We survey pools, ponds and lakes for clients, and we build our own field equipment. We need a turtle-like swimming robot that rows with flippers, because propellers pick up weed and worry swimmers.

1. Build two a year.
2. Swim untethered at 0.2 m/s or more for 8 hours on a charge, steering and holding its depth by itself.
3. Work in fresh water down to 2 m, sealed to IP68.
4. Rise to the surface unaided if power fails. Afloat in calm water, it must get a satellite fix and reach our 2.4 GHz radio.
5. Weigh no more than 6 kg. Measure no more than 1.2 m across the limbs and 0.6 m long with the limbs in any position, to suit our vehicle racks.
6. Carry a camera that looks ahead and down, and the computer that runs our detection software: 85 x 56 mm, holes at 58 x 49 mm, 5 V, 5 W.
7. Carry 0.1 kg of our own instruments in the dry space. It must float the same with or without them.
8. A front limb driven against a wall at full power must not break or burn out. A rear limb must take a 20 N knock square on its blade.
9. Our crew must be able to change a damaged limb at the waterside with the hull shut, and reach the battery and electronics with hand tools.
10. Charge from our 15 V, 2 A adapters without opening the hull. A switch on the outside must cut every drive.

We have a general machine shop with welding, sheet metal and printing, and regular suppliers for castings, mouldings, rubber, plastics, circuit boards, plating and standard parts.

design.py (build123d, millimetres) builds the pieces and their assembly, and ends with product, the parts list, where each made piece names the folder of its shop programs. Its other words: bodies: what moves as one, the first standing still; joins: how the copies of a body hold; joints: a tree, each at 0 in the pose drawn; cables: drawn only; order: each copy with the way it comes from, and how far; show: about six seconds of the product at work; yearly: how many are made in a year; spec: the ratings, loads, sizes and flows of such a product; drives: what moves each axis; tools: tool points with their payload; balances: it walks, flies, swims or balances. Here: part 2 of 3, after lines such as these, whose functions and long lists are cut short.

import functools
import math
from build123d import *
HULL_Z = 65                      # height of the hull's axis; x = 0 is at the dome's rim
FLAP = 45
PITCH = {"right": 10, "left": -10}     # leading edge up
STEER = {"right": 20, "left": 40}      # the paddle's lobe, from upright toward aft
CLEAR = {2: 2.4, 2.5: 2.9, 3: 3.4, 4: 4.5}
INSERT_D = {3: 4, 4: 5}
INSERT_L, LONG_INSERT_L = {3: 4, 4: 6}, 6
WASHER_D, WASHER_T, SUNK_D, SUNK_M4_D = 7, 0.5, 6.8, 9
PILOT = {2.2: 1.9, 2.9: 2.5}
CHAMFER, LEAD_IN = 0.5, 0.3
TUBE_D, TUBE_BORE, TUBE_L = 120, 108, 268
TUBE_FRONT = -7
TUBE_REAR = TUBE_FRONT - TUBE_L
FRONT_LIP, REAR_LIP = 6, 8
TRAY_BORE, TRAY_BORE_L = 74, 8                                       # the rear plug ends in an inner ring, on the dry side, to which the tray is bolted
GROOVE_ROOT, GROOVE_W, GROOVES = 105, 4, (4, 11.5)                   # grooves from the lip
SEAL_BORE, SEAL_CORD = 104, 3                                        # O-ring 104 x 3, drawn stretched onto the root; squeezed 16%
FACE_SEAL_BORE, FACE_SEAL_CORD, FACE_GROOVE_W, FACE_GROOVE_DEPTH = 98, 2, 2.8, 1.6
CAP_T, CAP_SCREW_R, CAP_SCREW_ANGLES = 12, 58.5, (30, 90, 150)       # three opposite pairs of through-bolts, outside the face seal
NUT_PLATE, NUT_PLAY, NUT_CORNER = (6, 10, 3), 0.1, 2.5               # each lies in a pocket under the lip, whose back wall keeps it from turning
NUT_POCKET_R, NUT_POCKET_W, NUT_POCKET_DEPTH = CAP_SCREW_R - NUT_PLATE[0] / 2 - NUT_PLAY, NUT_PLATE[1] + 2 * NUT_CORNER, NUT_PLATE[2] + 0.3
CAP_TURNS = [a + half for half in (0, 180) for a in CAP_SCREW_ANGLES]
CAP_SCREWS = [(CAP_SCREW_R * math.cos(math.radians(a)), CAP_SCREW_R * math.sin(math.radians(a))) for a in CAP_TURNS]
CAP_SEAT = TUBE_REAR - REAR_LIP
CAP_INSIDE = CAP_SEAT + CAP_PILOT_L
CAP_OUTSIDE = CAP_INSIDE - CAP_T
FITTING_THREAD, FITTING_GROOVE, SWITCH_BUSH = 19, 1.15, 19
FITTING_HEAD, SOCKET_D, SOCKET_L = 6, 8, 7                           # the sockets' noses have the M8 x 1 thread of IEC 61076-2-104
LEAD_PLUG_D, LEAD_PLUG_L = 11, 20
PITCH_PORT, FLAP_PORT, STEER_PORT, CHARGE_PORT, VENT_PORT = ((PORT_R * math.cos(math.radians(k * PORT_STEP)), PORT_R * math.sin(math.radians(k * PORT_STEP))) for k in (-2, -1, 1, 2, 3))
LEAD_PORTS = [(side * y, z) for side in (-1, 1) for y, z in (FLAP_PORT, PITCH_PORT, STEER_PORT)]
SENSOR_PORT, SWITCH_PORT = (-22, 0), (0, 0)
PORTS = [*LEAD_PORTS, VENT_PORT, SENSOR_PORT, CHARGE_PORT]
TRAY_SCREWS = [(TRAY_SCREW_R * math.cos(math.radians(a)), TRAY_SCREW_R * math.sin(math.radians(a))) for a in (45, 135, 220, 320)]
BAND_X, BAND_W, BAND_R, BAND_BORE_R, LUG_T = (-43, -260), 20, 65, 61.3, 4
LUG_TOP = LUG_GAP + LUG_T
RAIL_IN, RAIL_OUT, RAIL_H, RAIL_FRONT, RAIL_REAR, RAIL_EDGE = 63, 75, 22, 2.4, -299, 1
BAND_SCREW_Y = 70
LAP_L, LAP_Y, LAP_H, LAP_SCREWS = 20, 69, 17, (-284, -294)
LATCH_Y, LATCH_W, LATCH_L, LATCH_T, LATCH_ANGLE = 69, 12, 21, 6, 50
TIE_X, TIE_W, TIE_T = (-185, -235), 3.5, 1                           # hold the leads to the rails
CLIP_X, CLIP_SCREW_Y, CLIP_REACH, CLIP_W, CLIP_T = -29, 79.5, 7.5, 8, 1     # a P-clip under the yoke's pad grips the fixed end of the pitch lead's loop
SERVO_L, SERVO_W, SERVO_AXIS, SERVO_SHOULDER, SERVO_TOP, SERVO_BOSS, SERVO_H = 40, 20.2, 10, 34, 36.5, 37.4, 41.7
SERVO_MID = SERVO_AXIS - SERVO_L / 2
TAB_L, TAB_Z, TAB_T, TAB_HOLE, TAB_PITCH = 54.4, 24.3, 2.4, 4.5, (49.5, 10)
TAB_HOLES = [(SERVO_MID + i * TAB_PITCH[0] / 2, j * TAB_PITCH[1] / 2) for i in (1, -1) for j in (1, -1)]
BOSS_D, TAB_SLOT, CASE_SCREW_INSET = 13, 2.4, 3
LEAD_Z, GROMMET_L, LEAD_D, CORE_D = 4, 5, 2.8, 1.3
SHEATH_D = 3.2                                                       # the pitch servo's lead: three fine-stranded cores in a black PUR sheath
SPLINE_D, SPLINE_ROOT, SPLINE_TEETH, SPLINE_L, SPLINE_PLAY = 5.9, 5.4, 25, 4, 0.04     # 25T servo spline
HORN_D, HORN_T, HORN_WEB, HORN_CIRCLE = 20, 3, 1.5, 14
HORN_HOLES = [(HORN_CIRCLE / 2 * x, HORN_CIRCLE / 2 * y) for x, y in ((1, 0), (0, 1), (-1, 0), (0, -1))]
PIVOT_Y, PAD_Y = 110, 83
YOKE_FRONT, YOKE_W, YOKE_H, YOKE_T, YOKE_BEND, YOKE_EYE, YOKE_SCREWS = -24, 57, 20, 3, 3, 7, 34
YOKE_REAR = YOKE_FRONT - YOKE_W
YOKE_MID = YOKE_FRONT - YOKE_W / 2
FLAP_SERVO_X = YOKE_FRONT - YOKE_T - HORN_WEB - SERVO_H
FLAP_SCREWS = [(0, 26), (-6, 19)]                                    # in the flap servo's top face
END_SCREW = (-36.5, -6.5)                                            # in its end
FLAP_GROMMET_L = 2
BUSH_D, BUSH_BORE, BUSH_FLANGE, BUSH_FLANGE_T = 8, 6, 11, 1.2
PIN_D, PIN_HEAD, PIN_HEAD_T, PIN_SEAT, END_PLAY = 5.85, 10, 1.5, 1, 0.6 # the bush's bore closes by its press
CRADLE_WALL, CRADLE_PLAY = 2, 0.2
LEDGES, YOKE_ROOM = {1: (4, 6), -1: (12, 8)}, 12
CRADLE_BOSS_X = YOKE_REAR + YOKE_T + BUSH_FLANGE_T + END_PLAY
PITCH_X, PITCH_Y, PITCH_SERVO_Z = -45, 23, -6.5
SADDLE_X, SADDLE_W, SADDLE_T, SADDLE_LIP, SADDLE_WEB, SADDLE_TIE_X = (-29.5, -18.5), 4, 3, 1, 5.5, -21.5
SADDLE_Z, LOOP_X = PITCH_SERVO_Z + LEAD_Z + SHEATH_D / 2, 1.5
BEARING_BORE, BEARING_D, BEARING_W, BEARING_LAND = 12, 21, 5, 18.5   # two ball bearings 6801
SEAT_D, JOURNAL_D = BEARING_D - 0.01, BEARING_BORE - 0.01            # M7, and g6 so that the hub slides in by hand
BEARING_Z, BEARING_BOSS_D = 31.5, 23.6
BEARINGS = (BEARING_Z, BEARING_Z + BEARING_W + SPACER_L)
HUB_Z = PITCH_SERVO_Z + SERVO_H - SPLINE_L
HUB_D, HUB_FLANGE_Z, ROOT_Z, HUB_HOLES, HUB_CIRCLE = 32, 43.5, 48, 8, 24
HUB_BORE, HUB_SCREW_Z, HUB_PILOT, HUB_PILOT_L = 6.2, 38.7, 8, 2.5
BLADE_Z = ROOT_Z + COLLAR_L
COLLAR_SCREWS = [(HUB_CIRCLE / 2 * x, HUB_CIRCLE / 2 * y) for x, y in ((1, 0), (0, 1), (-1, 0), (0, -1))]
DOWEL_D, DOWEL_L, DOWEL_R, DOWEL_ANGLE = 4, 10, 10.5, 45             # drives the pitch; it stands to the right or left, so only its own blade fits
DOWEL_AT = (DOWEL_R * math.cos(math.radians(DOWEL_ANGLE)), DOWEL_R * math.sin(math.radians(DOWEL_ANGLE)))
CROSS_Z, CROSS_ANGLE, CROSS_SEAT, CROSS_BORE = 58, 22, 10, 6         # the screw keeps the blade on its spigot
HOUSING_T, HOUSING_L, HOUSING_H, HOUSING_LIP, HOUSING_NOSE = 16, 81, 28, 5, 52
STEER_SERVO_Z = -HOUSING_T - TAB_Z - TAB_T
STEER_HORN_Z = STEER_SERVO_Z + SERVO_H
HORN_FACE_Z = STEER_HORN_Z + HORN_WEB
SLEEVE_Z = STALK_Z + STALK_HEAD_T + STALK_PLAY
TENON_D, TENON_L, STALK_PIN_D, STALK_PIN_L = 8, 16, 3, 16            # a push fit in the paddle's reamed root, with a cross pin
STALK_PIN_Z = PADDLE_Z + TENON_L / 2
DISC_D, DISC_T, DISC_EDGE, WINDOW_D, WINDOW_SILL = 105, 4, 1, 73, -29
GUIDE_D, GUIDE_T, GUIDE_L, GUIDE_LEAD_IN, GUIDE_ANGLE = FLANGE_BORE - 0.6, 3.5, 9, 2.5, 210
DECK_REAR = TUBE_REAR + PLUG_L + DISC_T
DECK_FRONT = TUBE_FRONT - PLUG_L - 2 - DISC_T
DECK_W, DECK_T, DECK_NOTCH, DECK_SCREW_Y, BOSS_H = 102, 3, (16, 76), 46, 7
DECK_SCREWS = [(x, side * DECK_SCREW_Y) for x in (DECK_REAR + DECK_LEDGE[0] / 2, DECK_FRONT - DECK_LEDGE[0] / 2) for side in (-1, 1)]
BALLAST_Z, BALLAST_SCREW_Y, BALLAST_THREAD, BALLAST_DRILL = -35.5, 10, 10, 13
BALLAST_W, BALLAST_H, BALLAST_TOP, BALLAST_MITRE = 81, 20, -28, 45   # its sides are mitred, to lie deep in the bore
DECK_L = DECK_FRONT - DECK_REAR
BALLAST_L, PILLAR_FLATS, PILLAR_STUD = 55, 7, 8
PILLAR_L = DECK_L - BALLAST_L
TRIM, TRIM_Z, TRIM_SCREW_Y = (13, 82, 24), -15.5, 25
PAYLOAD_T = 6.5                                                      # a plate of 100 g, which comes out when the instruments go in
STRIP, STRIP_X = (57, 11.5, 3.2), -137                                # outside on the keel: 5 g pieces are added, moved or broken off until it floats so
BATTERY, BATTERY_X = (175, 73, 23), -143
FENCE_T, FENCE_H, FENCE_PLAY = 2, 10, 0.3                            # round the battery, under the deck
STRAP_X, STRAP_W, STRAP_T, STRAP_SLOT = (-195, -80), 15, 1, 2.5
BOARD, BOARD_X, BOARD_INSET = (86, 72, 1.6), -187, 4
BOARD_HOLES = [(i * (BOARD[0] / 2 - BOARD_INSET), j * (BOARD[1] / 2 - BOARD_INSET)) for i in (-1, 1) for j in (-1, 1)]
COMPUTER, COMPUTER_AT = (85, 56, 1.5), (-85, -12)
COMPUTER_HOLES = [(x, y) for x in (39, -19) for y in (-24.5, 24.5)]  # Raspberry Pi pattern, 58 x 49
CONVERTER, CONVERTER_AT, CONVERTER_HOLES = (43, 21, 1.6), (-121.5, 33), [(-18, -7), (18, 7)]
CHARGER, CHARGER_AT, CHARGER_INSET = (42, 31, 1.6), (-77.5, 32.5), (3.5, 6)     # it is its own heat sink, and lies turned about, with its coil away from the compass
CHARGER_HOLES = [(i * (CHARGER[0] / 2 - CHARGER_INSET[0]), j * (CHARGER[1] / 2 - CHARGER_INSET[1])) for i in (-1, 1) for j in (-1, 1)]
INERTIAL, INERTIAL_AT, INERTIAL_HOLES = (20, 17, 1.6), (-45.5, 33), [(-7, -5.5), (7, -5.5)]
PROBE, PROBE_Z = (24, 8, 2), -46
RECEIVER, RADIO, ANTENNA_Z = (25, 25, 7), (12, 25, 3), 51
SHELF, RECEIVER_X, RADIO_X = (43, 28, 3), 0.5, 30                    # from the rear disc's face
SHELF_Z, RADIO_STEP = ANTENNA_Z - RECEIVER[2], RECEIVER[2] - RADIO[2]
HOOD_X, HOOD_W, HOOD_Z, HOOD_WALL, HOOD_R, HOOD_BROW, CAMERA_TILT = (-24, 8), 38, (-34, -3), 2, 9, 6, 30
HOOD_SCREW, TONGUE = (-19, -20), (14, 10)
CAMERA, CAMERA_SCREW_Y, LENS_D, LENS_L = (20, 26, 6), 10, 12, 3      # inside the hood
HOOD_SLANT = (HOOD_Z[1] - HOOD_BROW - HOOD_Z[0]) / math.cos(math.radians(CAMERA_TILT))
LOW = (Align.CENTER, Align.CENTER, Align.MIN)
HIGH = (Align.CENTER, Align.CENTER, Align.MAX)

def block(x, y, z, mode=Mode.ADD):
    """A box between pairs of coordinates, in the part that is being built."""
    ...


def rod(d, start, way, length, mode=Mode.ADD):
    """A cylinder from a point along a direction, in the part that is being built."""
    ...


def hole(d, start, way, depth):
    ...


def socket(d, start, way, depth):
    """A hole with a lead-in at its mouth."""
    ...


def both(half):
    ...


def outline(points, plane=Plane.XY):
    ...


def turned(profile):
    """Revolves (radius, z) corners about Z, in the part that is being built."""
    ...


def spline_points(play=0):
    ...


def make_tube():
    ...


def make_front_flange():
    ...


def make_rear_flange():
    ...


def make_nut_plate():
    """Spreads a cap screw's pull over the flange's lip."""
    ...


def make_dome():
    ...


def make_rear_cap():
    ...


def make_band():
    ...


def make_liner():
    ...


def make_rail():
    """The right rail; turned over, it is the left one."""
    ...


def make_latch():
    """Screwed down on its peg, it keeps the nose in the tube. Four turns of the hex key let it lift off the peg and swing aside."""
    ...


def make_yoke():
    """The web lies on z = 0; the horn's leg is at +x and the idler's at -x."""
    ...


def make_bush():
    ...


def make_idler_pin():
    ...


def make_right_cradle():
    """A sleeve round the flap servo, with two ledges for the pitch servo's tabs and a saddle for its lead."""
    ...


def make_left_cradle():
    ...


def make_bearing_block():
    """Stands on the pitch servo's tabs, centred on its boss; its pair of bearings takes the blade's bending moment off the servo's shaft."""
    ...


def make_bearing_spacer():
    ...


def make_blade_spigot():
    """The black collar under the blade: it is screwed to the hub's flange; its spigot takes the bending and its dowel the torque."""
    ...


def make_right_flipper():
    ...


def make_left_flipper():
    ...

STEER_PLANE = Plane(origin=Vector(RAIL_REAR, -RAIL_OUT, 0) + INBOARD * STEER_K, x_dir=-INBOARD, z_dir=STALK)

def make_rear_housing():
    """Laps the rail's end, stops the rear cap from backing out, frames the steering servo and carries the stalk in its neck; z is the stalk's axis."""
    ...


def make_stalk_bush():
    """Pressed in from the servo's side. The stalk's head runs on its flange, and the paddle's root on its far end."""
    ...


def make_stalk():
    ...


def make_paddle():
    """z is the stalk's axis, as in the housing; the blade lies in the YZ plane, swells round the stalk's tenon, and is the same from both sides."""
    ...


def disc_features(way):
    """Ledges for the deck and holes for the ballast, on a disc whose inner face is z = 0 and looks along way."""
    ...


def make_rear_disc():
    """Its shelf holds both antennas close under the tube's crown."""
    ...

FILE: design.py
def make_front_disc():
    """The lower half of a disc, with the tongue that carries the camera hood and the guide that enters the front flange."""
    reach, half = HOOD_SCREW[0] - DECK_FRONT, HOOD_W / 2 - HOOD_WALL - CRADLE_PLAY
    with BuildPart() as disc:
        turned([(0, 0), (DISC_D / 2, 0), (DISC_D / 2, DISC_T - DISC_EDGE), (DISC_D / 2 - DISC_EDGE, DISC_T), (0, DISC_T)])
        split(bisect_by=Plane.XZ)
        outer, inner, end = GUIDE_D / 2, GUIDE_D / 2 - GUIDE_T, DISC_T + GUIDE_L
        guide = [(inner, 0), (outer, 0), (outer, end - GUIDE_LEAD_IN), (outer - GUIDE_LEAD_IN, end), (inner, end)]
        revolve(outline(guide, Plane.XZ.rotated((0, 0, -90 - GUIDE_ANGLE / 2))), Axis.Z, GUIDE_ANGLE)
        disc_features(-1)
        block(both(half), (HOOD_SCREW[1] - TONGUE[1] / 2, HOOD_SCREW[1] + TONGUE[1] / 2), (DISC_T, DISC_T + TONGUE[0]))
        for side in both(1):
            hole(PILOT[2.9], (side * half, HOOD_SCREW[1], reach), (-side, 0, 0), 9)
            hole(CLEAR[4], (side * TRIM_SCREW_Y, TRIM_Z, 0), (0, 0, 1), DISC_T)
    return disc.part


def on_deck(at, holes):
    return [(at[0] + x, at[1] + y) for x, y in holes]


BOARD_SCREWS = on_deck((BOARD_X, 0), BOARD_HOLES)
MODULE_SCREWS = [*on_deck(COMPUTER_AT, COMPUTER_HOLES), *on_deck(CONVERTER_AT, CONVERTER_HOLES), *on_deck(CHARGER_AT, CHARGER_HOLES), *on_deck(INERTIAL_AT, INERTIAL_HOLES)]


def make_deck():
    with BuildPart() as deck:
        with BuildSketch():
            with Locations(((DECK_REAR + DECK_FRONT) / 2, 0)):
                RectangleRounded(DECK_L, DECK_W, 3)
            with Locations((DECK_REAR, 0)):
                RectangleRounded(2 * DECK_NOTCH[0], DECK_NOTCH[1], 4, mode=Mode.SUBTRACT)
            with Locations(*[(x, y) for x in STRAP_X for y in both((BATTERY[1] + STRAP_SLOT) / 2)]):
                Rectangle(STRAP_W + 1.5, STRAP_SLOT, mode=Mode.SUBTRACT)
            with Locations(*DECK_SCREWS):
                Circle(CLEAR[3] / 2, mode=Mode.SUBTRACT)
        extrude(amount=-DECK_T)
        # The fence stops the battery fore and aft; the straps pass inside it.
        length, width = BATTERY[0] + 2 * FENCE_PLAY, BATTERY[1] + 2 * (STRAP_SLOT + FENCE_PLAY)
        with BuildSketch(Plane.XY.offset(-DECK_T)):
            with Locations((BATTERY_X, 0)):
                RectangleRounded(length + 2 * FENCE_T, width + 2 * FENCE_T, FENCE_T)
                Rectangle(length, width, mode=Mode.SUBTRACT)
        extrude(amount=-FENCE_H)
        for spots, d, boss in ((BOARD_SCREWS, 2.9, 7), (MODULE_SCREWS, 2.2, 5.5)):
            for x, y in spots:
                rod(boss, (x, y, 0), (0, 0, 1), BOSS_H)
                hole(PILOT[d], (x, y, BOSS_H), (0, 0, -1), BOSS_H + 1.6)
    return deck.part


def make_ballast():
    """Its screws lie on z = 0."""
    with BuildPart() as bar:
        with BuildSketch(Plane.YZ):
            with Locations((0, BALLAST_TOP - BALLAST_Z)):
                Trapezoid(BALLAST_W, BALLAST_H, 90 - BALLAST_MITRE, rotation=180, align=(Align.CENTER, Align.MIN))
        extrude(amount=BALLAST_L / 2, both=True)
        for way in both(1):
            for y in both(BALLAST_SCREW_Y):
                hole(4, (way * BALLAST_L / 2, y, 0), (-way, 0, 0), BALLAST_THREAD)
                hole(3.3, (way * BALLAST_L / 2, y, 0), (-way, 0, 0), BALLAST_DRILL)
    return bar.part


def make_trim_weight():
    with BuildPart() as weight:
        Box(*TRIM)
        for y in both(TRIM_SCREW_Y):
            hole(4, (TRIM[0] / 2, y, 0), (-1, 0, 0), TRIM[0])
    return weight.part


def make_payload_weight():
    with BuildPart() as weight:
        Box(PAYLOAD_T, *TRIM[1:])
        for y in both(TRIM_SCREW_Y):
            hole(CLEAR[4], (PAYLOAD_T / 2, y, 0), (-1, 0, 0), PAYLOAD_T)
    return weight.part


def bare_board(size, holes, d):
    with BuildPart() as board:
        with BuildSketch():
            Rectangle(*size[:2])
            with Locations(*holes):
                Circle(d / 2, mode=Mode.SUBTRACT)
        extrude(amount=size[2])
    return board.part


def make_power_board():
    return bare_board(BOARD, BOARD_HOLES, 3.2)


def make_charger_board():
    return bare_board(CHARGER, CHARGER_HOLES, 2.7)


LOOK = Vector(math.cos(math.radians(CAMERA_TILT)), 0, -math.sin(math.radians(CAMERA_TILT)))
CAMERA_PLANE = Plane(origin=Vector(HOOD_X[1], 0, HOOD_Z[1] - HOOD_BROW) + Vector(LOOK.Z, 0, -LOOK.X) * (HOOD_SLANT / 2), x_dir=(LOOK.Z, 0, -LOOK.X), z_dir=LOOK)


def make_camera_hood():
    """Open behind and below; the camera looks out through the slanted wall."""
    (rear, front), (bottom, top) = HOOD_X, HOOD_Z
    with BuildPart() as hood:
        for inset, mode in ((0, Mode.ADD), (HOOD_WALL, Mode.SUBTRACT)):
            with BuildSketch(Plane.YZ.offset(rear)) as section:
                with Locations((0, top - inset)):
                    Rectangle(HOOD_W - 2 * inset, top - bottom, align=(Align.CENTER, Align.MAX))
                fillet(section.vertices().group_by(Axis.Y)[-1], HOOD_R - inset)
            shape = extrude(amount=front - rear - inset, mode=Mode.PRIVATE)
            add(shape.split(CAMERA_PLANE.offset(-inset), Keep.BOTTOM), mode=mode)
        hole(LENS_D + 0.6, CAMERA_PLANE.origin, -LOOK, HOOD_WALL)
        for side in both(1):
            hole(CLEAR[2], CAMERA_PLANE.origin + Vector(0, side * CAMERA_SCREW_Y, 0), -LOOK, HOOD_WALL)
            hole(CLEAR[3], (HOOD_SCREW[0], side * HOOD_W / 2, HOOD_SCREW[1]), (0, -side, 0), HOOD_WALL)
    return hood.part


# ================================================================ bought parts
def case_section(inset=0):
    with BuildSketch() as section:
        with Locations((SERVO_MID, 0)):
            RectangleRounded(SERVO_L - 2 * inset, SERVO_W - 2 * inset, 1.5 + inset / 2)
    return section.sketch


def servo_case(height):
    """Bottom cover, middle case and gear cover, with their seams, their four screws and the boss round the output."""
    extrude(case_section(0.3), height)
    for start, end in ((0, 6), (6.4, 22.6), (23, height)):
        extrude(Pos(0, 0, start) * case_section(), end - start)
    rod(BOSS_D, (0, 0, height), (0, 0, 1), SERVO_BOSS - height)
    for x in both(SERVO_L / 2 - CASE_SCREW_INSET):
        for y in both(SERVO_W / 2 - CASE_SCREW_INSET):
            hole(4, (SERVO_MID + x, y, 0), (0, 0, 1), 1.5)
            rod(3.2, (SERVO_MID + x, y, 1.5), (0, 0, -1), 1.2)


def make_servo():
    with BuildPart() as case:
        servo_case(SERVO_SHOULDER)
        extrude(Pos(0, 0, SERVO_SHOULDER) * case_section(1.8), SERVO_TOP - SERVO_SHOULDER)
        with BuildSketch(Plane.XY.offset(TAB_Z)):
            with Locations((SERVO_MID, 0)):
                RectangleRounded(TAB_L, SERVO_W - 1, 1.5)
            with Locations(*TAB_HOLES):
                Circle(TAB_HOLE / 2, mode=Mode.SUBTRACT)
            with Locations(*[(x + math.copysign(TAB_HOLE / 2, x), y) for x, y in TAB_HOLES]):
                Rectangle(TAB_HOLE, TAB_SLOT, mode=Mode.SUBTRACT)
        extrude(amount=TAB_T)
        foot, top = TAB_L / 2 - 1, TAB_Z + TAB_T
        rib = [(SERVO_MID - foot, top), (SERVO_MID + foot, top), (SERVO_AXIS, top + 2.5), (SERVO_AXIS - SERVO_L, top + 2.5)]
        extrude(outline(rib, Plane.XZ), 0.7, both=True)
        add(Solid.make_cone(3.2, 2.2, GROMMET_L, Plane(origin=(SERVO_AXIS, 0, LEAD_Z), z_dir=(1, 0, 0))))
        hole(SPLINE_ROOT + 0.1, (0, 0, SERVO_BOSS), (0, 0, -1), 8)
    return case.part


def flap_servo_holes():
    return sorted({(-z, side * y) for y, z in FLAP_SCREWS for side in both(1)})


def flap_servo_end_holes():
    return [(SERVO_AXIS - SERVO_L, y, END_SCREW[0] - FLAP_SERVO_X) for y in both(END_SCREW[1])]


def make_flap_servo():
    """A robot servo without tabs: it is held by tapped holes in its top face and its end. Its lead leaves at the cradle's open end."""
    with BuildPart() as case:
        servo_case(SERVO_TOP)
        rod(LEAD_D + 1.6, (SERVO_AXIS, 0, LEAD_Z), (1, 0, 0), FLAP_GROMMET_L)
        hole(SPLINE_ROOT + 0.1, (0, 0, SERVO_BOSS), (0, 0, -1), 8)
        for x, y in flap_servo_holes():
            hole(2.5, (x, y, SERVO_TOP), (0, 0, -1), 5)
        for mouth in flap_servo_end_holes():
            hole(2.5, mouth, (1, 0, 0), 5)
    return case.part


def make_servo_output():
    with BuildPart() as shaft:
        rod(SPLINE_ROOT, (0, 0, SERVO_BOSS - 8), (0, 0, 1), SERVO_H - SPLINE_L - SERVO_BOSS + 8)
        extrude(outline(spline_points(), Plane.XY.offset(SERVO_H - SPLINE_L)), SPLINE_L)
        hole(3, (0, 0, SERVO_H), (0, 0, -1), 7)
    return shaft.part


def make_horn():
    """z = 0 lies on the spline's end."""
    with BuildPart() as horn:
        turned([(1.6, -SPLINE_L), (4.5, -SPLINE_L), (4.5, HORN_WEB - HORN_T), (HORN_D / 2, HORN_WEB - HORN_T), (HORN_D / 2, HORN_WEB), (1.6, HORN_WEB)])
        extrude(outline(spline_points(SPLINE_PLAY), Plane.XY.offset(-SPLINE_L)), SPLINE_L, mode=Mode.SUBTRACT)
        for x, y in HORN_HOLES:
            hole(3, (x, y, HORN_WEB), (0, 0, -1), HORN_T)
    return horn.part


def hub_holes():
    return [(HUB_CIRCLE / 2 * math.cos(2 * math.pi * k / HUB_HOLES), HUB_CIRCLE / 2 * math.sin(2 * math.pi * k / HUB_HOLES)) for k in range(HUB_HOLES)]


def make_hub():
    """A hub shaft for the 25T servo spline; the flat floor of its socket seats on the spline's end."""
    journal = JOURNAL_D / 2
    with BuildPart() as hub:
        turned([(0, HUB_Z), (journal - CHAMFER, HUB_Z), (journal, HUB_Z + CHAMFER), (journal, HUB_FLANGE_Z),
                (HUB_D / 2 - CHAMFER, HUB_FLANGE_Z), (HUB_D / 2, HUB_FLANGE_Z + CHAMFER), (HUB_D / 2, ROOT_Z), (0, ROOT_Z)])
        extrude(outline(spline_points(SPLINE_PLAY), Plane.XY.offset(HUB_Z)), SPLINE_L, mode=Mode.SUBTRACT)
        add(Solid.make_cone(SPLINE_ROOT / 2 + CHAMFER, SPLINE_ROOT / 2, CHAMFER, Plane.XY.offset(HUB_Z)), mode=Mode.SUBTRACT)
        hole(3.2, (0, 0, HUB_Z), (0, 0, 1), HUB_SCREW_Z - HUB_Z)
        hole(HUB_BORE, (0, 0, ROOT_Z), (0, 0, -1), ROOT_Z - HUB_SCREW_Z)
        socket(HUB_PILOT, (0, 0, ROOT_Z), (0, 0, -1), HUB_PILOT_L + CHAMFER)
        for x, y in hub_holes():
            hole(3, (x, y, ROOT_Z), (0, 0, -1), ROOT_Z - HUB_FLANGE_Z)
    return hub.part


def make_dowel(d, length):
    """ISO 2338, m6."""
    r, end = d / 2 + 0.005, 0.1 * d
    with BuildPart() as dowel:
        turned([(0, 0), (r - end, 0), (r, end), (r, length - end), (r - end, length), (0, length)])
    return dowel.part


def make_ring(bore, outside, width):
    with BuildPart() as ring:
        turned([(bore / 2, 0), (outside / 2, 0), (outside / 2, width), (bore / 2, width)])
    return ring.part


def make_o_ring(bore, cord):
    with BuildPart() as ring:
        Torus((bore + cord) / 2, cord / 2)
    return ring.part


def hexagon(flats, z):
    return outline([(flats / math.sqrt(3) * math.cos(k * math.pi / 3), flats / math.sqrt(3) * math.sin(k * math.pi / 3)) for k in range(6)], Plane.XY.offset(z))


def shank(d, length):
    return [(d / 2, 0), (d / 2, 0.12 * d - length), (0.38 * d, -length), (0, -length)]


def make_button_screw(d, length):
    """ISO 7380."""
    head, high = 1.9 * d if d > 2.5 else 4.7, 0.55 * d
    with BuildPart() as screw:
        with BuildSketch(Plane.XZ):
            with BuildLine():
                Polyline((0.4 * d, high), (0, high), *shank(d, length)[::-1], (head / 2, 0), (head / 2, 0.15 * high))
                RadiusArc((head / 2, 0.15 * high), (0.4 * d, high), -d)
            make_face()
        revolve(axis=Axis.Z)
        extrude(hexagon(0.62 * d, high * 0.35), high, mode=Mode.SUBTRACT)
    return screw.part


def make_cap_screw(d, length):
    """ISO 4762."""
    head = 1.5 * d + 1
    with BuildPart() as screw:
        turned([(0, d), (head / 2 - 0.1 * d, d), (head / 2, 0.9 * d), (head / 2, 0), *shank(d, length)])
        extrude(hexagon(0.5 * d + 1, 0.45 * d), d, mode=Mode.SUBTRACT)
    return screw.part


def make_countersunk_screw(d, length):
    """ISO 10642."""
    with BuildPart() as screw:
        turned([(0, 0), (1.12 * d, 0), (d / 2, -0.62 * d), *shank(d, length)[1:]])
        extrude(hexagon(2 * d / 3, -0.44 * d), d, mode=Mode.SUBTRACT)
    return screw.part


def make_pan_screw(d, length, point=0.12):
    """ISO 7045, or with a long point a tapping screw."""
    head, high = 1.9 * d, 0.8 * d
    with BuildPart() as screw:
        turned([(0, high), (0.33 * head, high), (head / 2, 0.55 * high), (head / 2, 0), (d / 2, 0), (d / 2, point * d - length), (d / 2 - point * d / 2, -length), (0, -length)])
        for x, y in ((d / 2, d / 10), (d / 10, d / 2)):
            block(both(x), both(y), (high / 2, high), Mode.SUBTRACT)
    return screw.part


def make_insert(d, length):
    with BuildPart() as insert:
        Cylinder(INSERT_D[d] / 2, length, align=HIGH)
        Hole(d / 2)
    return insert.part


def make_thin_nut(d, flats):
    """ISO 4035."""
    with BuildPart() as nut:
        extrude(hexagon(flats, 0), d / 2)
        Hole(d / 2)
    return nut.part


def make_pillar():
    """A hexagon spacer with an M4 stud below z = 0 and an M4 hole in its far end."""
    with BuildPart() as pillar:
        extrude(hexagon(PILLAR_FLATS, 0), PILLAR_L)
        turned([(0, 0), *shank(4, PILLAR_STUD)])
        hole(4, (0, 0, PILLAR_L), (0, 0, -1), BALLAST_THREAD)
    return pillar.part


def make_fitting(length, nose=12):
    """An M10 x 1 bulkhead fitting with an O-ring groove under its head: socket, vent or sensor."""
    with BuildPart() as fitting:
        turned([(0, -FITTING_THREAD), (4.5, -FITTING_THREAD), (5, 0.5 - FITTING_THREAD), (5, FITTING_GROOVE), (7.2, FITTING_GROOVE), (7.2, 0),
                (8.2, 0), (8.2, FITTING_HEAD), (nose / 2, FITTING_HEAD), (nose / 2, length - CHAMFER), (nose / 2 - CHAMFER, length), (0, length)])
        for side in both(1):
            block(both(9), (side * 7, side * 9), (2.5, FITTING_HEAD), Mode.SUBTRACT)
    return fitting.part


def make_lead_plug():
    """z = 0 lies on the socket's nose; the coupling ring screws down over it."""
    r, ring = LEAD_PLUG_D / 2, SOCKET_L - 1
    with BuildPart() as plug:
        turned([(LEAD_D / 2, 0), (SOCKET_D / 2, 0), (SOCKET_D / 2, -ring), (r, -ring), (r, 3), (r - 1, 3), (r - 1, 8), (LEAD_D, LEAD_PLUG_L - ring), (LEAD_D / 2, LEAD_PLUG_L - ring)])
    return plug.part


def make_switch():
    """A toggle with a sealed lever; z = 0 lies on the inside of the cap, with the panel seal's groove under it."""
    with BuildPart() as switch:
        block(both(14), both(9), (-17, 0))
        hole(16.4, (0, 0, 0), (0, 0, -1), FITTING_GROOVE)
        rod(12, (0, 0, -FITTING_GROOVE), (0, 0, 1), SWITCH_BUSH + FITTING_GROOVE)
        turned([(0, SWITCH_BUSH), (1.8, SWITCH_BUSH), (2.6, SWITCH_BUSH + 14), (1.6, SWITCH_BUSH + 15.5), (0, SWITCH_BUSH + 15.5)])
        for x in both(9):
            block((x - 0.4, x + 0.4), both(3), (-23, -17))
    return switch.part


def make_module(size, holes, parts):
    """A bought board with its larger parts, each as (x, y, length, width, height)."""
    with BuildPart() as module:
        with BuildSketch():
            RectangleRounded(*size[:2], 2)
            with Locations(*holes):
                Circle(1.35, mode=Mode.SUBTRACT)
        extrude(amount=size[2])
        for x, y, length, width, height in parts:
            with Locations((x, y, size[2])):
                Box(length, width, height, align=LOW)
    return module.part


def make_computer():
    return make_module(COMPUTER, COMPUTER_HOLES, [(-33.5, -17.5, 21, 16, 13.5), (-35, 1, 17.5, 13, 16), (-35, 19, 17.5, 13, 16), (10, 24.5, 51, 5, 8.5),
                                                  (13, 3, 15, 15, 7), (-3, -16, 4, 21, 5.5), (31, -25, 9, 7, 3.2), (16, -25, 7, 7, 3), (3, -25, 7, 7, 3)])


def make_pack(size, edge):
    with BuildPart() as pack:
        Box(*size, align=LOW)
        fillet(pack.edges().filter_by(Axis.X), edge)
    return pack.part


def make_trim_strip():
    """Its foam tape lies round the tube; z is the hull's axis."""
    length, width, thick = STRIP
    with BuildPart() as strip:
        with BuildSketch():
            Circle(TUBE_D / 2 + thick)
            Circle(TUBE_D / 2, mode=Mode.SUBTRACT)
            Rectangle(width, TUBE_D, align=(Align.CENTER, Align.MAX), mode=Mode.INTERSECT)
        extrude(amount=length / 2, both=True)
    return strip.part


def make_camera():
    with BuildPart() as camera:
        Box(*CAMERA, align=HIGH)
        Cylinder(LENS_D / 2, LENS_L, align=LOW)
        hole(LENS_D - 4, (0, 0, LENS_L), (0, 0, -1), 1)
        for y in both(CAMERA_SCREW_Y):
            hole(2, (0, y, 0), (0, 0, -1), 5)
    return camera.part


def make_lead_clip():
    """A P-clip, drawn shut on its lead; its tabs lie under z = 0, with the screw on the origin and the eye at +y."""
    eye = (CLIP_REACH, -CLIP_T - SHEATH_D / 2)
    with BuildPart() as clip:
        with BuildSketch(Plane.YZ):
            with Locations((-CLIP_W / 2, 0)):
                Rectangle(CLIP_REACH + CLIP_W / 2, 2 * CLIP_T, align=(Align.MIN, Align.MAX))
            with Locations(eye):
                Circle(SHEATH_D / 2 + CLIP_T)
                Circle(SHEATH_D / 2, mode=Mode.SUBTRACT)
        extrude(amount=CLIP_W / 2, both=True)
        hole(CLEAR[3], (0, 0, 0), (0, 0, -1), 2 * CLIP_T)
    return clip.part

def make_loop(size, thick, width):
    """A strap or tie drawn tight round a rectangle; its width lies along X."""
    with BuildPart() as loop:
        with BuildSketch(Plane.YZ):
            RectangleRounded(size[0] + 2 * thick, size[1] + 2 * thick, thick)
            Rectangle(*size, mode=Mode.SUBTRACT)
        extrude(amount=width / 2, both=True)
    return loop.part


# ================================================================ places
SIDES = ("right", "left")
HAND = {"right": 1, "left": -1}
HULL = Pos(0, 0, HULL_Z)
FLANK = {"right": HULL, "left": HULL * Rot(180, 0, 0)}
PIVOT = {s: FLANK[s] * Pos(0, -PIVOT_Y, 0) for s in SIDES}
SHOULDER = {s: HULL * Pos(0, -HAND[s] * PIVOT_Y, 0) * Rot(HAND[s] * (90 - FLAP), 0, 0) for s in SIDES}
FLAP_SERVO = {s: SHOULDER[s] * Pos(FLAP_SERVO_X, 0, 0) * Rot(0, 90, 0) for s in SIDES}
FLAP_OUTPUT = {s: PIVOT[s] * Pos(FLAP_SERVO_X, 0, 0) * Rot(0, 90, 0) for s in SIDES}
WRIST = {s: SHOULDER[s] * Pos(PITCH_X, HAND[s] * PITCH_Y, 0) for s in SIDES}
FLIPPER = {s: WRIST[s] * Rot(0, 0, HAND[s] * PITCH[s]) for s in SIDES}
HUB = {s: FLIPPER[s] * Rot(0, 0, HAND[s] * CROSS_ANGLE) for s in SIDES}
HOUSING = {s: FLANK[s] * STEER_PLANE.location for s in SIDES}
STEER_TURN = {s: HOUSING[s] * Rot(0, 0, HAND[s] * STEER[s] + 90 * (1 - HAND[s])) for s in SIDES}
FORE, AFT, UP, DOWN = (1, 0, 0), (-1, 0, 0), (0, 0, 1), (0, 0, -1)


def facing(at, way):
    """A place at a point, with its z along way."""
    return Plane(origin=at, z_dir=way).location


def station(x):
    """A place on the hull's axis with z forward, x to the left and y up."""
    return HULL * Plane.YZ.offset(x).location


def point(place, *at):
    return [round(v, 2) for v in (place * Pos(*at)).position]


def heading(place, *way):
    return [round(v, 5) for v in (place * Pos(*way)).position - place.position]


def copies(piece, first, last=None):
    return [f"{piece}-{k}" for k in range(first, (last or first) + 1)]


def of(side, piece, each=1):
    """The copies of a piece on one side; the right side's come first."""
    return copies(piece, each * SIDES.index(side) + 1, each * (SIDES.index(side) + 1))


if __name__ == "__main__":
    band, liner, rail, latch, yoke, bush, pin = make_band(), make_liner(), make_rail(), make_latch(), make_yoke(), make_bush(), make_idler_pin()
    servo, flap_servo, output, horn = make_servo(), make_flap_servo(), make_servo_output(), make_horn()
    bearing_block, hub, housing, paddle = make_bearing_block(), make_hub(), make_rear_housing(), make_paddle()
    inner_ring, outer_ring = make_ring(BEARING_BORE, 14.9, BEARING_W), make_ring(15.4, BEARING_D, BEARING_W)
    spacer, spigot, stalk_bush, dowel = make_bearing_spacer(), make_blade_spigot(), make_stalk_bush(), make_dowel(DOWEL_D, DOWEL_L)
    lead_socket, lead_plug, washer = make_fitting(FITTING_HEAD + SOCKET_L, SOCKET_D), make_lead_plug(), make_ring(3.2, WASHER_D, WASHER_T)
    seal, port_seal, nut = make_o_ring(GROOVE_ROOT, SEAL_CORD), make_o_ring(11, 1.5), make_thin_nut(10, 16)
    m3_insert, m4_insert, long_insert, pillar = make_insert(3, INSERT_L[3]), make_insert(4, INSERT_L[4]), make_insert(3, LONG_INSERT_L), make_pillar()
    m3x6, m3x10, m3x12, m3x16, m3x20 = (make_button_screw(3, length) for length in (6, 10, 12, 16, 20))
    m4x8, m4x10, m4x12, m4x20, case_screw, camera_screw = *(make_button_screw(4, length) for length in (8, 10, 12, 20)), make_button_screw(2.5, 6), make_pan_screw(2, 6)
    cap_screw, hub_screw, cross_screw, spline_screw, drive_screw = (make_cap_screw(3, length) for length in (18, 8, 12, 6, 4))
    lap_screw, collar_screw, pillar_screw = (make_countersunk_screw(*size) for size in ((3, 10), (3, 8), (4, 12)))
    tapping, small_tapping = make_pan_screw(2.9, 9.5, 0.8), make_pan_screw(2.2, 6.5, 0.8)
    strap = make_loop((BATTERY[1], BATTERY[2] + DECK_T), STRAP_T, STRAP_W)
    tie, lead_tie = make_loop((RAIL_OUT - RAIL_IN + SHEATH_D, RAIL_H), TIE_T, TIE_W), make_loop((SADDLE_W, SADDLE_T + SHEATH_D), TIE_T, TIE_W)
    clip, nut_plate, shaft, stalk_pin = make_lead_clip(), make_nut_plate(), make_stalk(), make_dowel(STALK_PIN_D, STALK_PIN_L)
    clip_at = {s: HULL * Pos(CLIP_X, -HAND[s] * CLIP_SCREW_Y, -YOKE_H / 2) * Rot(0, 0, 90 * (1 + HAND[s])) for s in SIDES}
    halves = [FLANK[s] * Pos(x, 0, 0) for s in SIDES for x in BAND_X]
    lugs = [(s, x, way) for s in SIDES for x in BAND_X for way in both(1)]
    port = lambda y, z: HULL * facing((CAP_OUTSIDE, y, z), AFT)
    camera_at = HULL * CAMERA_PLANE.location
    latch_at = {"right": HULL * Plane(origin=(RAIL_FRONT, -LATCH_Y, 0), x_dir=(0, 1, 0), z_dir=FORE).location * Rot(0, 0, LATCH_ANGLE),
                "left": HULL * Plane(origin=(RAIL_FRONT + LATCH_T, LATCH_Y, 0), x_dir=(0, -1, 0), z_dir=AFT).location * Rot(0, 0, LATCH_ANGLE)}

    assembly = Compound(children=[
        station(TUBE_REAR) * make_tube(),  # Hull tube
        station(TUBE_FRONT + FRONT_LIP) * Rot(0, 180, 0) * make_front_flange(),  # Front flange
        station(TUBE_FRONT + FRONT_LIP) * make_dome(),  # Dome
        station(CAP_SEAT) * make_rear_flange(),  # Rear flange
        station(CAP_OUTSIDE) * make_rear_cap(),  # Rear cap
        *[station(end + way * (z + GROOVE_W / 2)) * seal for end, way in ((TUBE_FRONT, -1), (TUBE_REAR, 1)) for z in GROOVES],  # Plug seal
        station(CAP_SEAT + FACE_GROOVE_DEPTH / 2) * make_o_ring(FACE_SEAL_BORE, FACE_SEAL_CORD),  # Face seal
        *[station(TUBE_REAR - NUT_POCKET_DEPTH + NUT_PLATE[2] / 2) * Rot(0, 0, a) * Pos(CAP_SCREW_R, 0) * nut_plate for a in CAP_TURNS],  # Nut plate
        *[port(*at) * washer for at in CAP_SCREWS],  # Cap washer
        *[port(*at) * Pos(0, 0, WASHER_T) * cap_screw for at in CAP_SCREWS],  # Cap screw
        *[port(*at) * lead_socket for at in LEAD_PORTS],  # Lead socket
        *[port(*at) * Pos(0, 0, FITTING_HEAD + SOCKET_L) * lead_plug for at in LEAD_PORTS],  # Lead plug
        port(*VENT_PORT) * make_fitting(18),  # Vent
        port(*SENSOR_PORT) * make_fitting(9),  # Depth sensor
        port(*CHARGE_PORT) * make_fitting(18),  # Charging socket
        *[port(*at) * Pos(0, 0, FITTING_GROOVE / 2) * port_seal for at in PORTS],  # Port seal
        *[station(CAP_INSIDE) * Pos(*at) * nut for at in PORTS],  # Bulkhead nut
        station(CAP_INSIDE) * Pos(*SWITCH_PORT) * Rot(0, 180, 90) * make_switch(),  # Main switch
        station(CAP_INSIDE + FITTING_GROOVE / 2) * Pos(*SWITCH_PORT) * make_o_ring(12.5, 1.5),  # Switch seal
        port(*SWITCH_PORT) * make_thin_nut(12, 18),  # Switch nut

        station(DECK_REAR) * make_rear_disc(),  # Rear disc
        station(DECK_FRONT) * make_front_disc(),  # Front disc
        HULL * make_deck(),  # Deck
        HULL * Pos(DECK_FRONT - BALLAST_L / 2, 0, BALLAST_Z) * make_ballast(),  # Ballast
        *[HULL * facing((DECK_FRONT - BALLAST_L, y, BALLAST_Z), AFT) * pillar for y in both(BALLAST_SCREW_Y)],  # Ballast pillar
        HULL * Pos(DECK_FRONT - PAYLOAD_T / 2, 0, TRIM_Z) * make_payload_weight(),  # Payload weight
        HULL * Pos(DECK_FRONT - PAYLOAD_T - TRIM[0] / 2, 0, TRIM_Z) * make_trim_weight(),  # Trim weight
        *[HULL * facing((DECK_FRONT + DISC_T, y, TRIM_Z), FORE) * m4x20 for y in both(TRIM_SCREW_Y)],  # Trim screw
        station(STRIP_X) * make_trim_strip(),  # Trim strip
        HULL * Pos(BATTERY_X, 0, -DECK_T - BATTERY[2]) * make_pack(BATTERY, 2),  # Battery
        *[HULL * Pos(x, 0, -(BATTERY[2] + DECK_T) / 2) * strap for x in STRAP_X],  # Battery strap
        HULL * Pos(BOARD_X, 0, BOSS_H) * make_power_board(),  # Power board
        HULL * Pos(*CHARGER_AT, BOSS_H) * Rot(0, 0, 180) * make_charger_board(),  # Charger board
        HULL * Pos(*COMPUTER_AT, BOSS_H) * make_computer(),  # Computer
        HULL * Pos(*CONVERTER_AT, BOSS_H) * make_module(CONVERTER, CONVERTER_HOLES, [(0, 0, 12, 12, 7), (-17, 3, 7, 10, 9), (17, -3, 7, 10, 9)]),  # Converter
        HULL * Pos(*INERTIAL_AT, BOSS_H) * make_module(INERTIAL, INERTIAL_HOLES, [(0, -1, 5, 4, 1.2), (0, 5, 10, 4.5, 6)]),  # Inertial unit
        HULL * Pos(DECK_REAR + RECEIVER_X + RECEIVER[0] / 2, 0, SHELF_Z) * make_pack(RECEIVER, 1),  # Satellite receiver
        HULL * Pos(DECK_REAR + RADIO_X + RADIO[0] / 2, 0, SHELF_Z + RADIO_STEP) * make_pack(RADIO, 1),  # Radio
        station(DECK_REAR) * Pos(0, PROBE_Z) * make_pack(PROBE, 0.3),  # Leak probe
        HULL * make_camera_hood(),  # Camera hood
        camera_at * Pos(0, 0, -HOOD_WALL) * make_camera(),  # Camera
        *[camera_at * Pos(0, y, 0) * camera_screw for y in both(CAMERA_SCREW_Y)],  # Camera screw
        *[HULL * facing((HOOD_SCREW[0], side * HOOD_W / 2, HOOD_SCREW[1]), (0, side, 0)) * tapping for side in both(1)],  # Hood screw
        *[HULL * facing((DECK_REAR - DISC_T, y, z), AFT) * long_insert for y, z in TRAY_SCREWS],  # Tray insert
        *[HULL * facing((DECK_REAR - DISC_T - TRAY_BORE_L, y, z), AFT) * washer for y, z in TRAY_SCREWS],  # Tray washer
        *[HULL * facing((DECK_REAR - DISC_T - TRAY_BORE_L - WASHER_T, y, z), AFT) * m3x16 for y, z in TRAY_SCREWS],  # Tray screw
        *[HULL * facing((DECK_REAR - DISC_T, y, BALLAST_Z), AFT) * pillar_screw for y in both(BALLAST_SCREW_Y)],  # Pillar screw
        *[HULL * facing((DECK_FRONT + DISC_T, y, BALLAST_Z), FORE) * m4x12 for y in both(BALLAST_SCREW_Y)],  # Ballast screw
        *[HULL * Pos(*at) * tapping for at in DECK_SCREWS],  # Deck screw
        *[HULL * Pos(*at, BOSS_H + BOARD[2]) * tapping for at in BOARD_SCREWS],  # Board screw
        *[HULL * Pos(*at, BOSS_H + (COMPUTER[2] if k < 4 else CONVERTER[2])) * small_tapping for k, at in enumerate(MODULE_SCREWS)],  # Module screw

        *[place * band for place in halves],  # Clamp half
        *[place * Plane.YZ.location * liner for place in halves],  # Clamp liner
        *[FLANK[s] * rail for s in SIDES],  # Rail
        *[FLANK[s] * facing((x, -BAND_SCREW_Y, way * RAIL_H / 2), (0, 0, way)) * long_insert for s, x, way in lugs],  # Clamp insert
        *[FLANK[s] * facing((x, -BAND_SCREW_Y, way * (RAIL_H / 2 + LUG_TOP)), (0, 0, way)) * m3x10 for s, x, way in lugs],  # Clamp screw
        *[latch_at[s] * latch for s in SIDES],  # Latch
        *[FLANK[s] * facing((RAIL_FRONT, -LATCH_Y, 0), FORE) * long_insert for s in SIDES],  # Latch insert
        *[FLANK[s] * facing((RAIL_FRONT + LATCH_T, -LATCH_Y, 0), FORE) * m3x12 for s in SIDES],  # Latch screw
        *[FLANK[s] * Pos(x, -(RAIL_IN + RAIL_OUT + SHEATH_D) / 2, 0) * tie for s in SIDES for x in TIE_X],  # Cable tie
        *[clip_at[s] * clip for s in SIDES],  # Lead clip
        *[clip_at[s] * facing((0, 0, -2 * CLIP_T), DOWN) * tapping for s in SIDES],  # Clip screw
        *[FLANK[s] * Pos(YOKE_MID, -PAD_Y, 0) * Rot(90, 0, 0) * yoke for s in SIDES],  # Yoke
        *[FLANK[s] * facing((YOKE_MID + x, -PAD_Y, 0), (0, -1, 0)) * m4_insert for s in SIDES for x in both(YOKE_SCREWS / 2)],  # Yoke insert
        *[FLANK[s] * facing((YOKE_MID + x, -PAD_Y - YOKE_T, 0), (0, -1, 0)) * m4x10 for s in SIDES for x in both(YOKE_SCREWS / 2)],  # Yoke screw
        *[PIVOT[s] * facing((YOKE_REAR + YOKE_T + BUSH_FLANGE_T, 0, 0), AFT) * bush for s in SIDES],  # Idler bush
        *[FLAP_OUTPUT[s] * output for s in SIDES],  # Flap output
        *[FLAP_OUTPUT[s] * Pos(0, 0, SERVO_H) * horn for s in SIDES],  # Flap horn
        *[FLAP_OUTPUT[s] * Pos(0, 0, SERVO_H + HORN_WEB) * m3x6 for s in SIDES],  # Flap spline screw
        *[FLAP_OUTPUT[s] * Pos(*at, SERVO_H + HORN_WEB + YOKE_T) * m3x6 for s in SIDES for at in HORN_HOLES],  # Horn screw

        SHOULDER["right"] * make_right_cradle(),  # Right cradle
        SHOULDER["left"] * make_left_cradle(),  # Left cradle
        *[FLAP_SERVO[s] * flap_servo for s in SIDES],  # Flap servo
        *[SHOULDER[s] * facing((FLAP_SERVO_X + SERVO_TOP + CRADLE_WALL, HAND[s] * y, z), FORE) * case_screw for s in SIDES for y, z in FLAP_SCREWS],  # Case screw
        *[SHOULDER[s] * Pos(END_SCREW[0], HAND[s] * END_SCREW[1], SERVO_L - SERVO_AXIS + CRADLE_PLAY + CRADLE_WALL) * case_screw for s in SIDES],  # End screw
        *[SHOULDER[s] * facing((CRADLE_BOSS_X + PIN_SEAT, 0, 0), AFT) * m3_insert for s in SIDES],  # Idler insert
        *[SHOULDER[s] * facing((YOKE_REAR - END_PLAY, 0, 0), FORE) * pin for s in SIDES],  # Idler pin
        *[SHOULDER[s] * facing((YOKE_REAR - END_PLAY - PIN_HEAD_T, 0, 0), AFT) * m3x12 for s in SIDES],  # Idler screw
        *[WRIST[s] * Pos(0, 0, PITCH_SERVO_Z) * servo for s in SIDES],  # Pitch servo
        *[SHOULDER[s] * Pos(SADDLE_TIE_X, HAND[s] * PITCH_Y, SADDLE_Z + (SADDLE_T - SHEATH_D) / 2) * lead_tie for s in SIDES],  # Lead tie
        *[WRIST[s] * bearing_block for s in SIDES],  # Bearing block
        *[WRIST[s] * facing((x, y, PITCH_SERVO_Z + TAB_Z - LEDGES[1][0]), DOWN) * m3x12 for s in SIDES for x, y in TAB_HOLES[:2]],  # Block screw
        *[WRIST[s] * facing((x, y, PITCH_SERVO_Z + TAB_Z - LEDGES[-1][0]), DOWN) * m3x20 for s in SIDES for x, y in TAB_HOLES[2:]],  # Long block screw
        *[WRIST[s] * Pos(0, 0, z) * outer_ring for s in SIDES for z in BEARINGS],  # Bearing outer ring
        *[WRIST[s] * Pos(0, 0, BEARING_Z + BEARING_W) * spacer for s in SIDES],  # Bearing spacer

        *[HUB[s] * Pos(0, 0, z) * inner_ring for s in SIDES for z in BEARINGS],  # Bearing inner ring
        *[HUB[s] * Pos(0, 0, PITCH_SERVO_Z) * output for s in SIDES],  # Pitch output
        *[HUB[s] * hub for s in SIDES],  # Hub
        *[HUB[s] * Pos(0, 0, HUB_SCREW_Z) * hub_screw for s in SIDES],  # Hub screw
        *[HUB[s] * spigot for s in SIDES],  # Blade spigot
        *[HUB[s] * Pos(*at, BLADE_Z) * collar_screw for s in SIDES for at in COLLAR_SCREWS],  # Collar screw
        *[HUB[s] * Pos(DOWEL_AT[0], HAND[s] * DOWEL_AT[1], ROOT_Z) * dowel for s in SIDES],  # Blade dowel
        FLIPPER["right"] * make_right_flipper(),  # Right flipper
        FLIPPER["left"] * make_left_flipper(),  # Left flipper
        *[HUB[s] * facing((0, -HAND[s] * CROSS_SEAT, CROSS_Z), (0, -HAND[s], 0)) * cross_screw for s in SIDES],  # Cross screw

        *[HOUSING[s] * housing for s in SIDES],  # Rear housing
        *[HOUSING[s] * Pos(0, 0, SLEEVE_Z) * stalk_bush for s in SIDES],  # Stalk bush
        *[FLANK[s] * facing((x, -LAP_Y, 0), (0, -1, 0)) * m3_insert for s in SIDES for x in LAP_SCREWS],  # Lap insert
        *[FLANK[s] * facing((x, -RAIL_OUT, 0), (0, -1, 0)) * lap_screw for s in SIDES for x in LAP_SCREWS],  # Lap screw
        *[HOUSING[s] * Pos(0, 0, STEER_SERVO_Z) * servo for s in SIDES],  # Steering servo
        *[HOUSING[s] * facing((x, y, -HOUSING_T), DOWN) * m4_insert for s in SIDES for x, y in TAB_HOLES],  # Tab insert
        *[HOUSING[s] * facing((x, y, -HOUSING_T - TAB_T), DOWN) * m4x8 for s in SIDES for x, y in TAB_HOLES],  # Tab screw
        *[STEER_TURN[s] * Pos(0, 0, STEER_SERVO_Z) * output for s in SIDES],  # Steering output
        *[STEER_TURN[s] * Pos(0, 0, STEER_HORN_Z) * horn for s in SIDES],  # Steering horn
        *[STEER_TURN[s] * Pos(0, 0, HORN_FACE_Z) * spline_screw for s in SIDES],  # Steering spline screw
        *[STEER_TURN[s] * Pos(x, 0, HORN_FACE_Z) * drive_screw for s in SIDES for x in both(HORN_CIRCLE / 2)],  # Drive screw
        *[STEER_TURN[s] * shaft for s in SIDES],  # Stalk
        *[STEER_TURN[s] * paddle for s in SIDES],  # Rear paddle
        *[STEER_TURN[s] * facing((-STALK_PIN_L / 2, 0, STALK_PIN_Z), FORE) * stalk_pin for s in SIDES],  # Stalk pin
    ])

# ================================================================ product
def made(folder, material, finish):
    return {"folder": folder, "material": material, "finish": finish}


def bought(name, finish, material=None, grams=None, threads=None):
    facts = {"bought": name, "finish": finish, "material": material, "grams": grams, "threads": threads}
    return {key: value for key, value in facts.items() if value}


def thread(d, pitch, start, end, male=False):
    return {"male": male, "d": d, "pitch": pitch, "from": list(start), "to": list(end)}


def stainless(name, finish="stainless steel"):
    return bought(name, finish, "stainless steel 316")


def put(what, way=None, travel=30):
    step = {"put": [what] if isinstance(what, str) else what}
    return {**step, "from": list(way), "travel": travel} if way else step


NYLON, PAINTED, BLACK_SCREW = "#17171c plastic", "#17171c paint", "blackened steel"
# A stalled servo cuts its own current by 80% after 8 s, and shuts off at 70 C.
SERVO_RATING = "IP68, coreless motor 7.4 V 3.1 A, steel gears, potentiometer, 3.0 N m, 50 rpm, 180 deg travel, stall and heat cut-out, 25T spline"
FLAP_UNIT, PITCH_UNIT, STEER_UNIT = (f"waterproof {kind} servo 40 x 20, {SERVO_RATING}" for kind in ("robot", "standard", "steering"))
OUTPUT_THREAD = [thread(3, 0.5, (0, 0, SERVO_H), (0, 0, SERVO_H - 7))]
HORN = bought("25T disc horn 20 mm, four M3 on 14", "black anodised aluminium", "aluminium 6061-T6", 2.5, [thread(3, 0.5, (x, y, HORN_WEB), (x, y, HORN_WEB - HORN_T)) for x, y in HORN_HOLES])
FITTING = [thread(10, 1, (0, 0, -6), (0, 0, -FITTING_THREAD), True)]
SOCKET_THREAD = [thread(SOCKET_D, 1, (0, 0, FITTING_HEAD), (0, 0, FITTING_HEAD + SOCKET_L), True)]

pieces = {
    "Hull tube": made("hull_tube", "acrylic", "clear"),
    "Front flange": made("front_flange", "acrylic", "clear"),
    "Dome": made("dome", "acrylic", "clear"),
    "Rear flange": made("rear_flange", "acrylic", "clear"),
    "Rear cap": made("rear_cap", "acrylic", "clear"),
    "Nut plate": made("nut_plate", "stainless steel 304", "stainless steel"),
    "Rear disc": made("rear_disc", "PETG", "white plastic"),
    "Front disc": made("front_disc", "PA12", NYLON),
    "Deck": made("deck", "PA12", NYLON),
    "Ballast": made("ballast", "stainless steel 304", "stainless steel"),
    "Trim weight": made("trim_weight", "stainless steel 304", "stainless steel"),
    "Payload weight": made("payload_weight", "stainless steel 304", "stainless steel"),
    "Power board": made("power_board", "FR4", "green plastic"),
    "Charger board": made("charger_board", "FR4", "green plastic"),
    "Camera hood": made("camera_hood", "PA12", NYLON),
    "Clamp half": made("clamp_half", "PA12", NYLON),
    "Clamp liner": made("clamp_liner", "rubber EPDM", "black rubber"),
    "Rail": made("rail", "PA12", NYLON),
    "Latch": made("latch", "PA12", NYLON),
    "Yoke": made("yoke", "aluminium 5052-H32", "aluminium"),
    "Idler bush": made("idler_bush", "acetal (POM)", "white plastic"),
    "Idler pin": made("idler_pin", "stainless steel 316", "stainless steel"),
    "Right cradle": made("right_cradle", "PA12", NYLON),
    "Left cradle": made("left_cradle", "PA12", NYLON),
    "Bearing block": made("bearing_block", "aluminium 6061-T6", "aluminium"),
    "Bearing spacer": made("bearing_spacer", "acetal (POM)", "white plastic"),
    "Blade spigot": made("blade_spigot", "aluminium 6061-T6", PAINTED),
    "Right flipper": made("right_flipper", "PA12", PAINTED),
    "Left flipper": made("left_flipper", "PA12", PAINTED),
    "Rear housing": made("rear_housing", "PA12", NYLON),
    "Stalk bush": made("stalk_bush", "acetal (POM)", "black plastic"),
    "Stalk": made("stalk", "aluminium 6061-T6", "aluminium"),
    "Rear paddle": made("rear_paddle", "PA12", PAINTED),

    "Flap servo": bought(FLAP_UNIT, "#e0284f paint", "aluminium 6061-T6", 68, [*[thread(2.5, 0.45, (x, y, SERVO_TOP), (x, y, SERVO_TOP - 5)) for x, y in flap_servo_holes()],
                                                                              *[thread(2.5, 0.45, (x, y, z), (x + 5, y, z)) for x, y, z in flap_servo_end_holes()]]),
    "Flap output": bought(FLAP_UNIT, "stainless steel", "stainless steel 420", 2, OUTPUT_THREAD),
    "Pitch servo": bought(PITCH_UNIT, "#10609c plastic", "PA6-GF30", 68),
    "Pitch output": bought(PITCH_UNIT, "stainless steel", "stainless steel 420", 2, OUTPUT_THREAD),
    "Steering servo": bought(STEER_UNIT, "black plastic", "PA6-GF30", 68),
    "Steering output": bought(STEER_UNIT, "stainless steel", "stainless steel 420", 2, OUTPUT_THREAD),
    "Flap horn": HORN,
    "Steering horn": HORN,
    "Hub": bought("servo hub shaft, 25T spline, 12 mm journal, flange 32 with eight M3 on 24, anodised", "aluminium", "aluminium 6061-T6", 11,
                  [thread(3, 0.5, (x, y, ROOT_Z), (x, y, HUB_FLANGE_Z)) for x, y in hub_holes()]),
    **{name: bought("BEARING 6801", "stainless steel", "stainless steel 420") for name in ("Bearing outer ring", "Bearing inner ring")},
    "Blade dowel": stainless(f"ISO2338 {DOWEL_D}x{DOWEL_L}"),
    "Plug seal": bought(f"ORING {SEAL_BORE}x{SEAL_CORD}", "black rubber", "rubber NBR"),
    "Face seal": bought(f"ORING {FACE_SEAL_BORE}x{FACE_SEAL_CORD}", "black rubber", "rubber NBR"),
    "Port seal": bought("ORING 11x1.5", "black rubber", "rubber NBR"),
    "Lead socket": bought("keyed bulkhead socket M10 x 1, three poles, 4 A, IP68, potted, with tails", "black anodised aluminium", "aluminium 6061-T6", 7, FITTING + SOCKET_THREAD),
    "Lead plug": bought("keyed cable plug M8 x 1, three poles, 4 A, IP68, potted on its lead", "black plastic", "PA6-GF30", 3, [thread(SOCKET_D, 1, (0, 0, 1 - SOCKET_L), (0, 0, 0))]),
    # The valve opens long before the latches are strained: 0.15 bar puts 70 N on each, two fifths of what they bear.
    "Vent": bought("pressure relief valve M10 x 1, opens at 0.15 bar, its plug unscrews as the vent", "black anodised aluminium", "aluminium 6061-T6", 10, FITTING),
    "Depth sensor": bought("pressure sensor 2 bar, 3.3 V I2C, M10 x 1 bulkhead", "black anodised aluminium", "aluminium 6061-T6", 9, FITTING),
    "Charging socket": bought("bulkhead connector M10 x 1, two poles, 5 A, IP68, with sealing cap", "black anodised aluminium", "aluminium 6061-T6", 10, FITTING),
    "Bulkhead nut": stainless("ISO4035 M10x1"),
    "Main switch": bought("toggle switch 24 V 25 A, IP68, M12 bushing", "black plastic", "PA6-GF30", 26, [thread(12, 0.75, (0, 0, 6), (0, 0, SWITCH_BUSH), True)]),
    "Switch seal": bought("ORING 12.5x1.5", "black rubber", "rubber NBR"),
    "Switch nut": stainless("ISO4035 M12x0.75"),
    "Ballast pillar": bought(f"hexagon spacer M4 x {PILLAR_L}, male and female", "aluminium", "aluminium 6061-T6", 15,
                             [thread(4, 0.7, (0, 0, 0), (0, 0, -PILLAR_STUD), True), thread(4, 0.7, (0, 0, PILLAR_L), (0, 0, PILLAR_L - BALLAST_THREAD))]),
    "Trim strip": bought("self-adhesive balance weights, 3 x 5 g", "zinc", "zinc", 15),
    "Battery": bought("lithium-ion battery pack 7.4 V 20 Ah, 2S4P of 21700 cells, with 30 A protection and balancing board and 10k thermistor on a lead", "#9aa0a8 plastic", None, 620),
    "Battery strap": {**bought("hook-and-loop strap 15 mm", "black fabric", "fabric", 4), "flexible": True},
    "Computer": bought("single-board computer Raspberry Pi 4, 5 V 5 W, with heat sink", "green plastic", "FR4", 50),
    "Converter": bought("step-down converter module, 6 to 12 V in, 5 V 3 A out", "#1c3f8f plastic", "FR4", 16),
    "Inertial unit": bought("inertial sensor module with compass, 3.3 V I2C", "#1c3f8f plastic", "FR4", 3),
    "Satellite receiver": bought("GPS receiver module with patch antenna, 5 V", "#c9b79c plastic", "FR4", 14),
    "Radio": bought("USB radio module 2.4 GHz with printed antenna, 5 V", "#1c3f8f plastic", "FR4", 2),
    "Leak probe": bought("leak sensor probe, self-adhesive", "white plastic", "FR4", 1),
    "Camera": bought("camera module 5 V with M12 lens", "black plastic", "ABS", 12, [thread(2, 0.4, (0, y, 0), (0, y, -5)) for y in both(CAMERA_SCREW_Y)]),
    **{name: {**bought("cable tie 3.5 mm", "black plastic", "PA6", 0.4), "flexible": True} for name in ("Cable tie", "Lead tie")},
    "Lead clip": bought(f"nylon P-clip for {SHEATH_D} mm cable", "black plastic", "PA6", 0.4),
    **{name: bought("INSERT M3x4", "brass") for name in ("Idler insert", "Lap insert")},
    **{name: bought(f"INSERT M3x{LONG_INSERT_L}", "brass") for name in ("Clamp insert", "Latch insert", "Tray insert")},
    **{name: bought("INSERT M4x6", "brass") for name in ("Yoke insert", "Tab insert")},
    **{name: stainless("TAPPING 2.9x9.5") for name in ("Hood screw", "Deck screw", "Board screw")},
    "Clip screw": stainless("TAPPING 2.9x9.5", BLACK_SCREW),
    "Flap spline screw": stainless("ISO7380 M3x6", BLACK_SCREW),
    "Steering spline screw": stainless("ISO4762 M3x6"),
    "Drive screw": stainless("ISO4762 M3x4"),
    "Stalk pin": stainless(f"ISO2338 {STALK_PIN_D}x{STALK_PIN_L}", BLACK_SCREW),
    "Idler screw": stainless("ISO7380 M3x12"),
    "Clamp screw": stainless("ISO7380 M3x10"),
    "Yoke screw": stainless("ISO7380 M4x10"),
    "Tab screw": stainless("ISO7380 M4x8"),
    "Latch screw": stainless("ISO7380 M3x12", BLACK_SCREW),
    "Horn screw": stainless("ISO7380 M3x6", BLACK_SCREW),
    "Lap screw": stainless("ISO10642 M3x10", BLACK_SCREW),
    "Collar screw": stainless("ISO10642 M3x8"),
    "Cross screw": stainless("ISO4762 M3x12", BLACK_SCREW),
    "Camera screw": stainless("ISO7045 M2x6", BLACK_SCREW),
    "Module screw": stainless("TAPPING 2.2x6.5"),
    "Ballast screw": stainless("ISO7380 M4x12"),
    "Pillar screw": stainless("ISO10642 M4x12"),
    "Trim screw": stainless("ISO7380 M4x20"),
    **{name: stainless("ISO7380 M2.5x6", BLACK_SCREW) for name in ("Case screw", "End screw")},
    "Block screw": stainless("ISO7380 M3x12"),
    "Long block screw": stainless("ISO7380 M3x20"),
    # Cap, tray and clamp screws are tightened to 0.15 N m, or 250 N: the acrylic is only squeezed, by 8.5 MPa under a washer and 5 under a nut plate.
    # The six cap screws pull 1500 N against the face seal's 800; their threads are greased.
    "Cap screw": stainless("ISO4762 M3x18"),
    "Tray screw": stainless("ISO7380 M3x16"),
    **{name: stainless("ISO7089 M3") for name in ("Cap washer", "Tray washer")},
    "Hub screw": stainless("ISO4762 M3x8"),
}

bodies, joints, drives = {"hull": []}, [], []
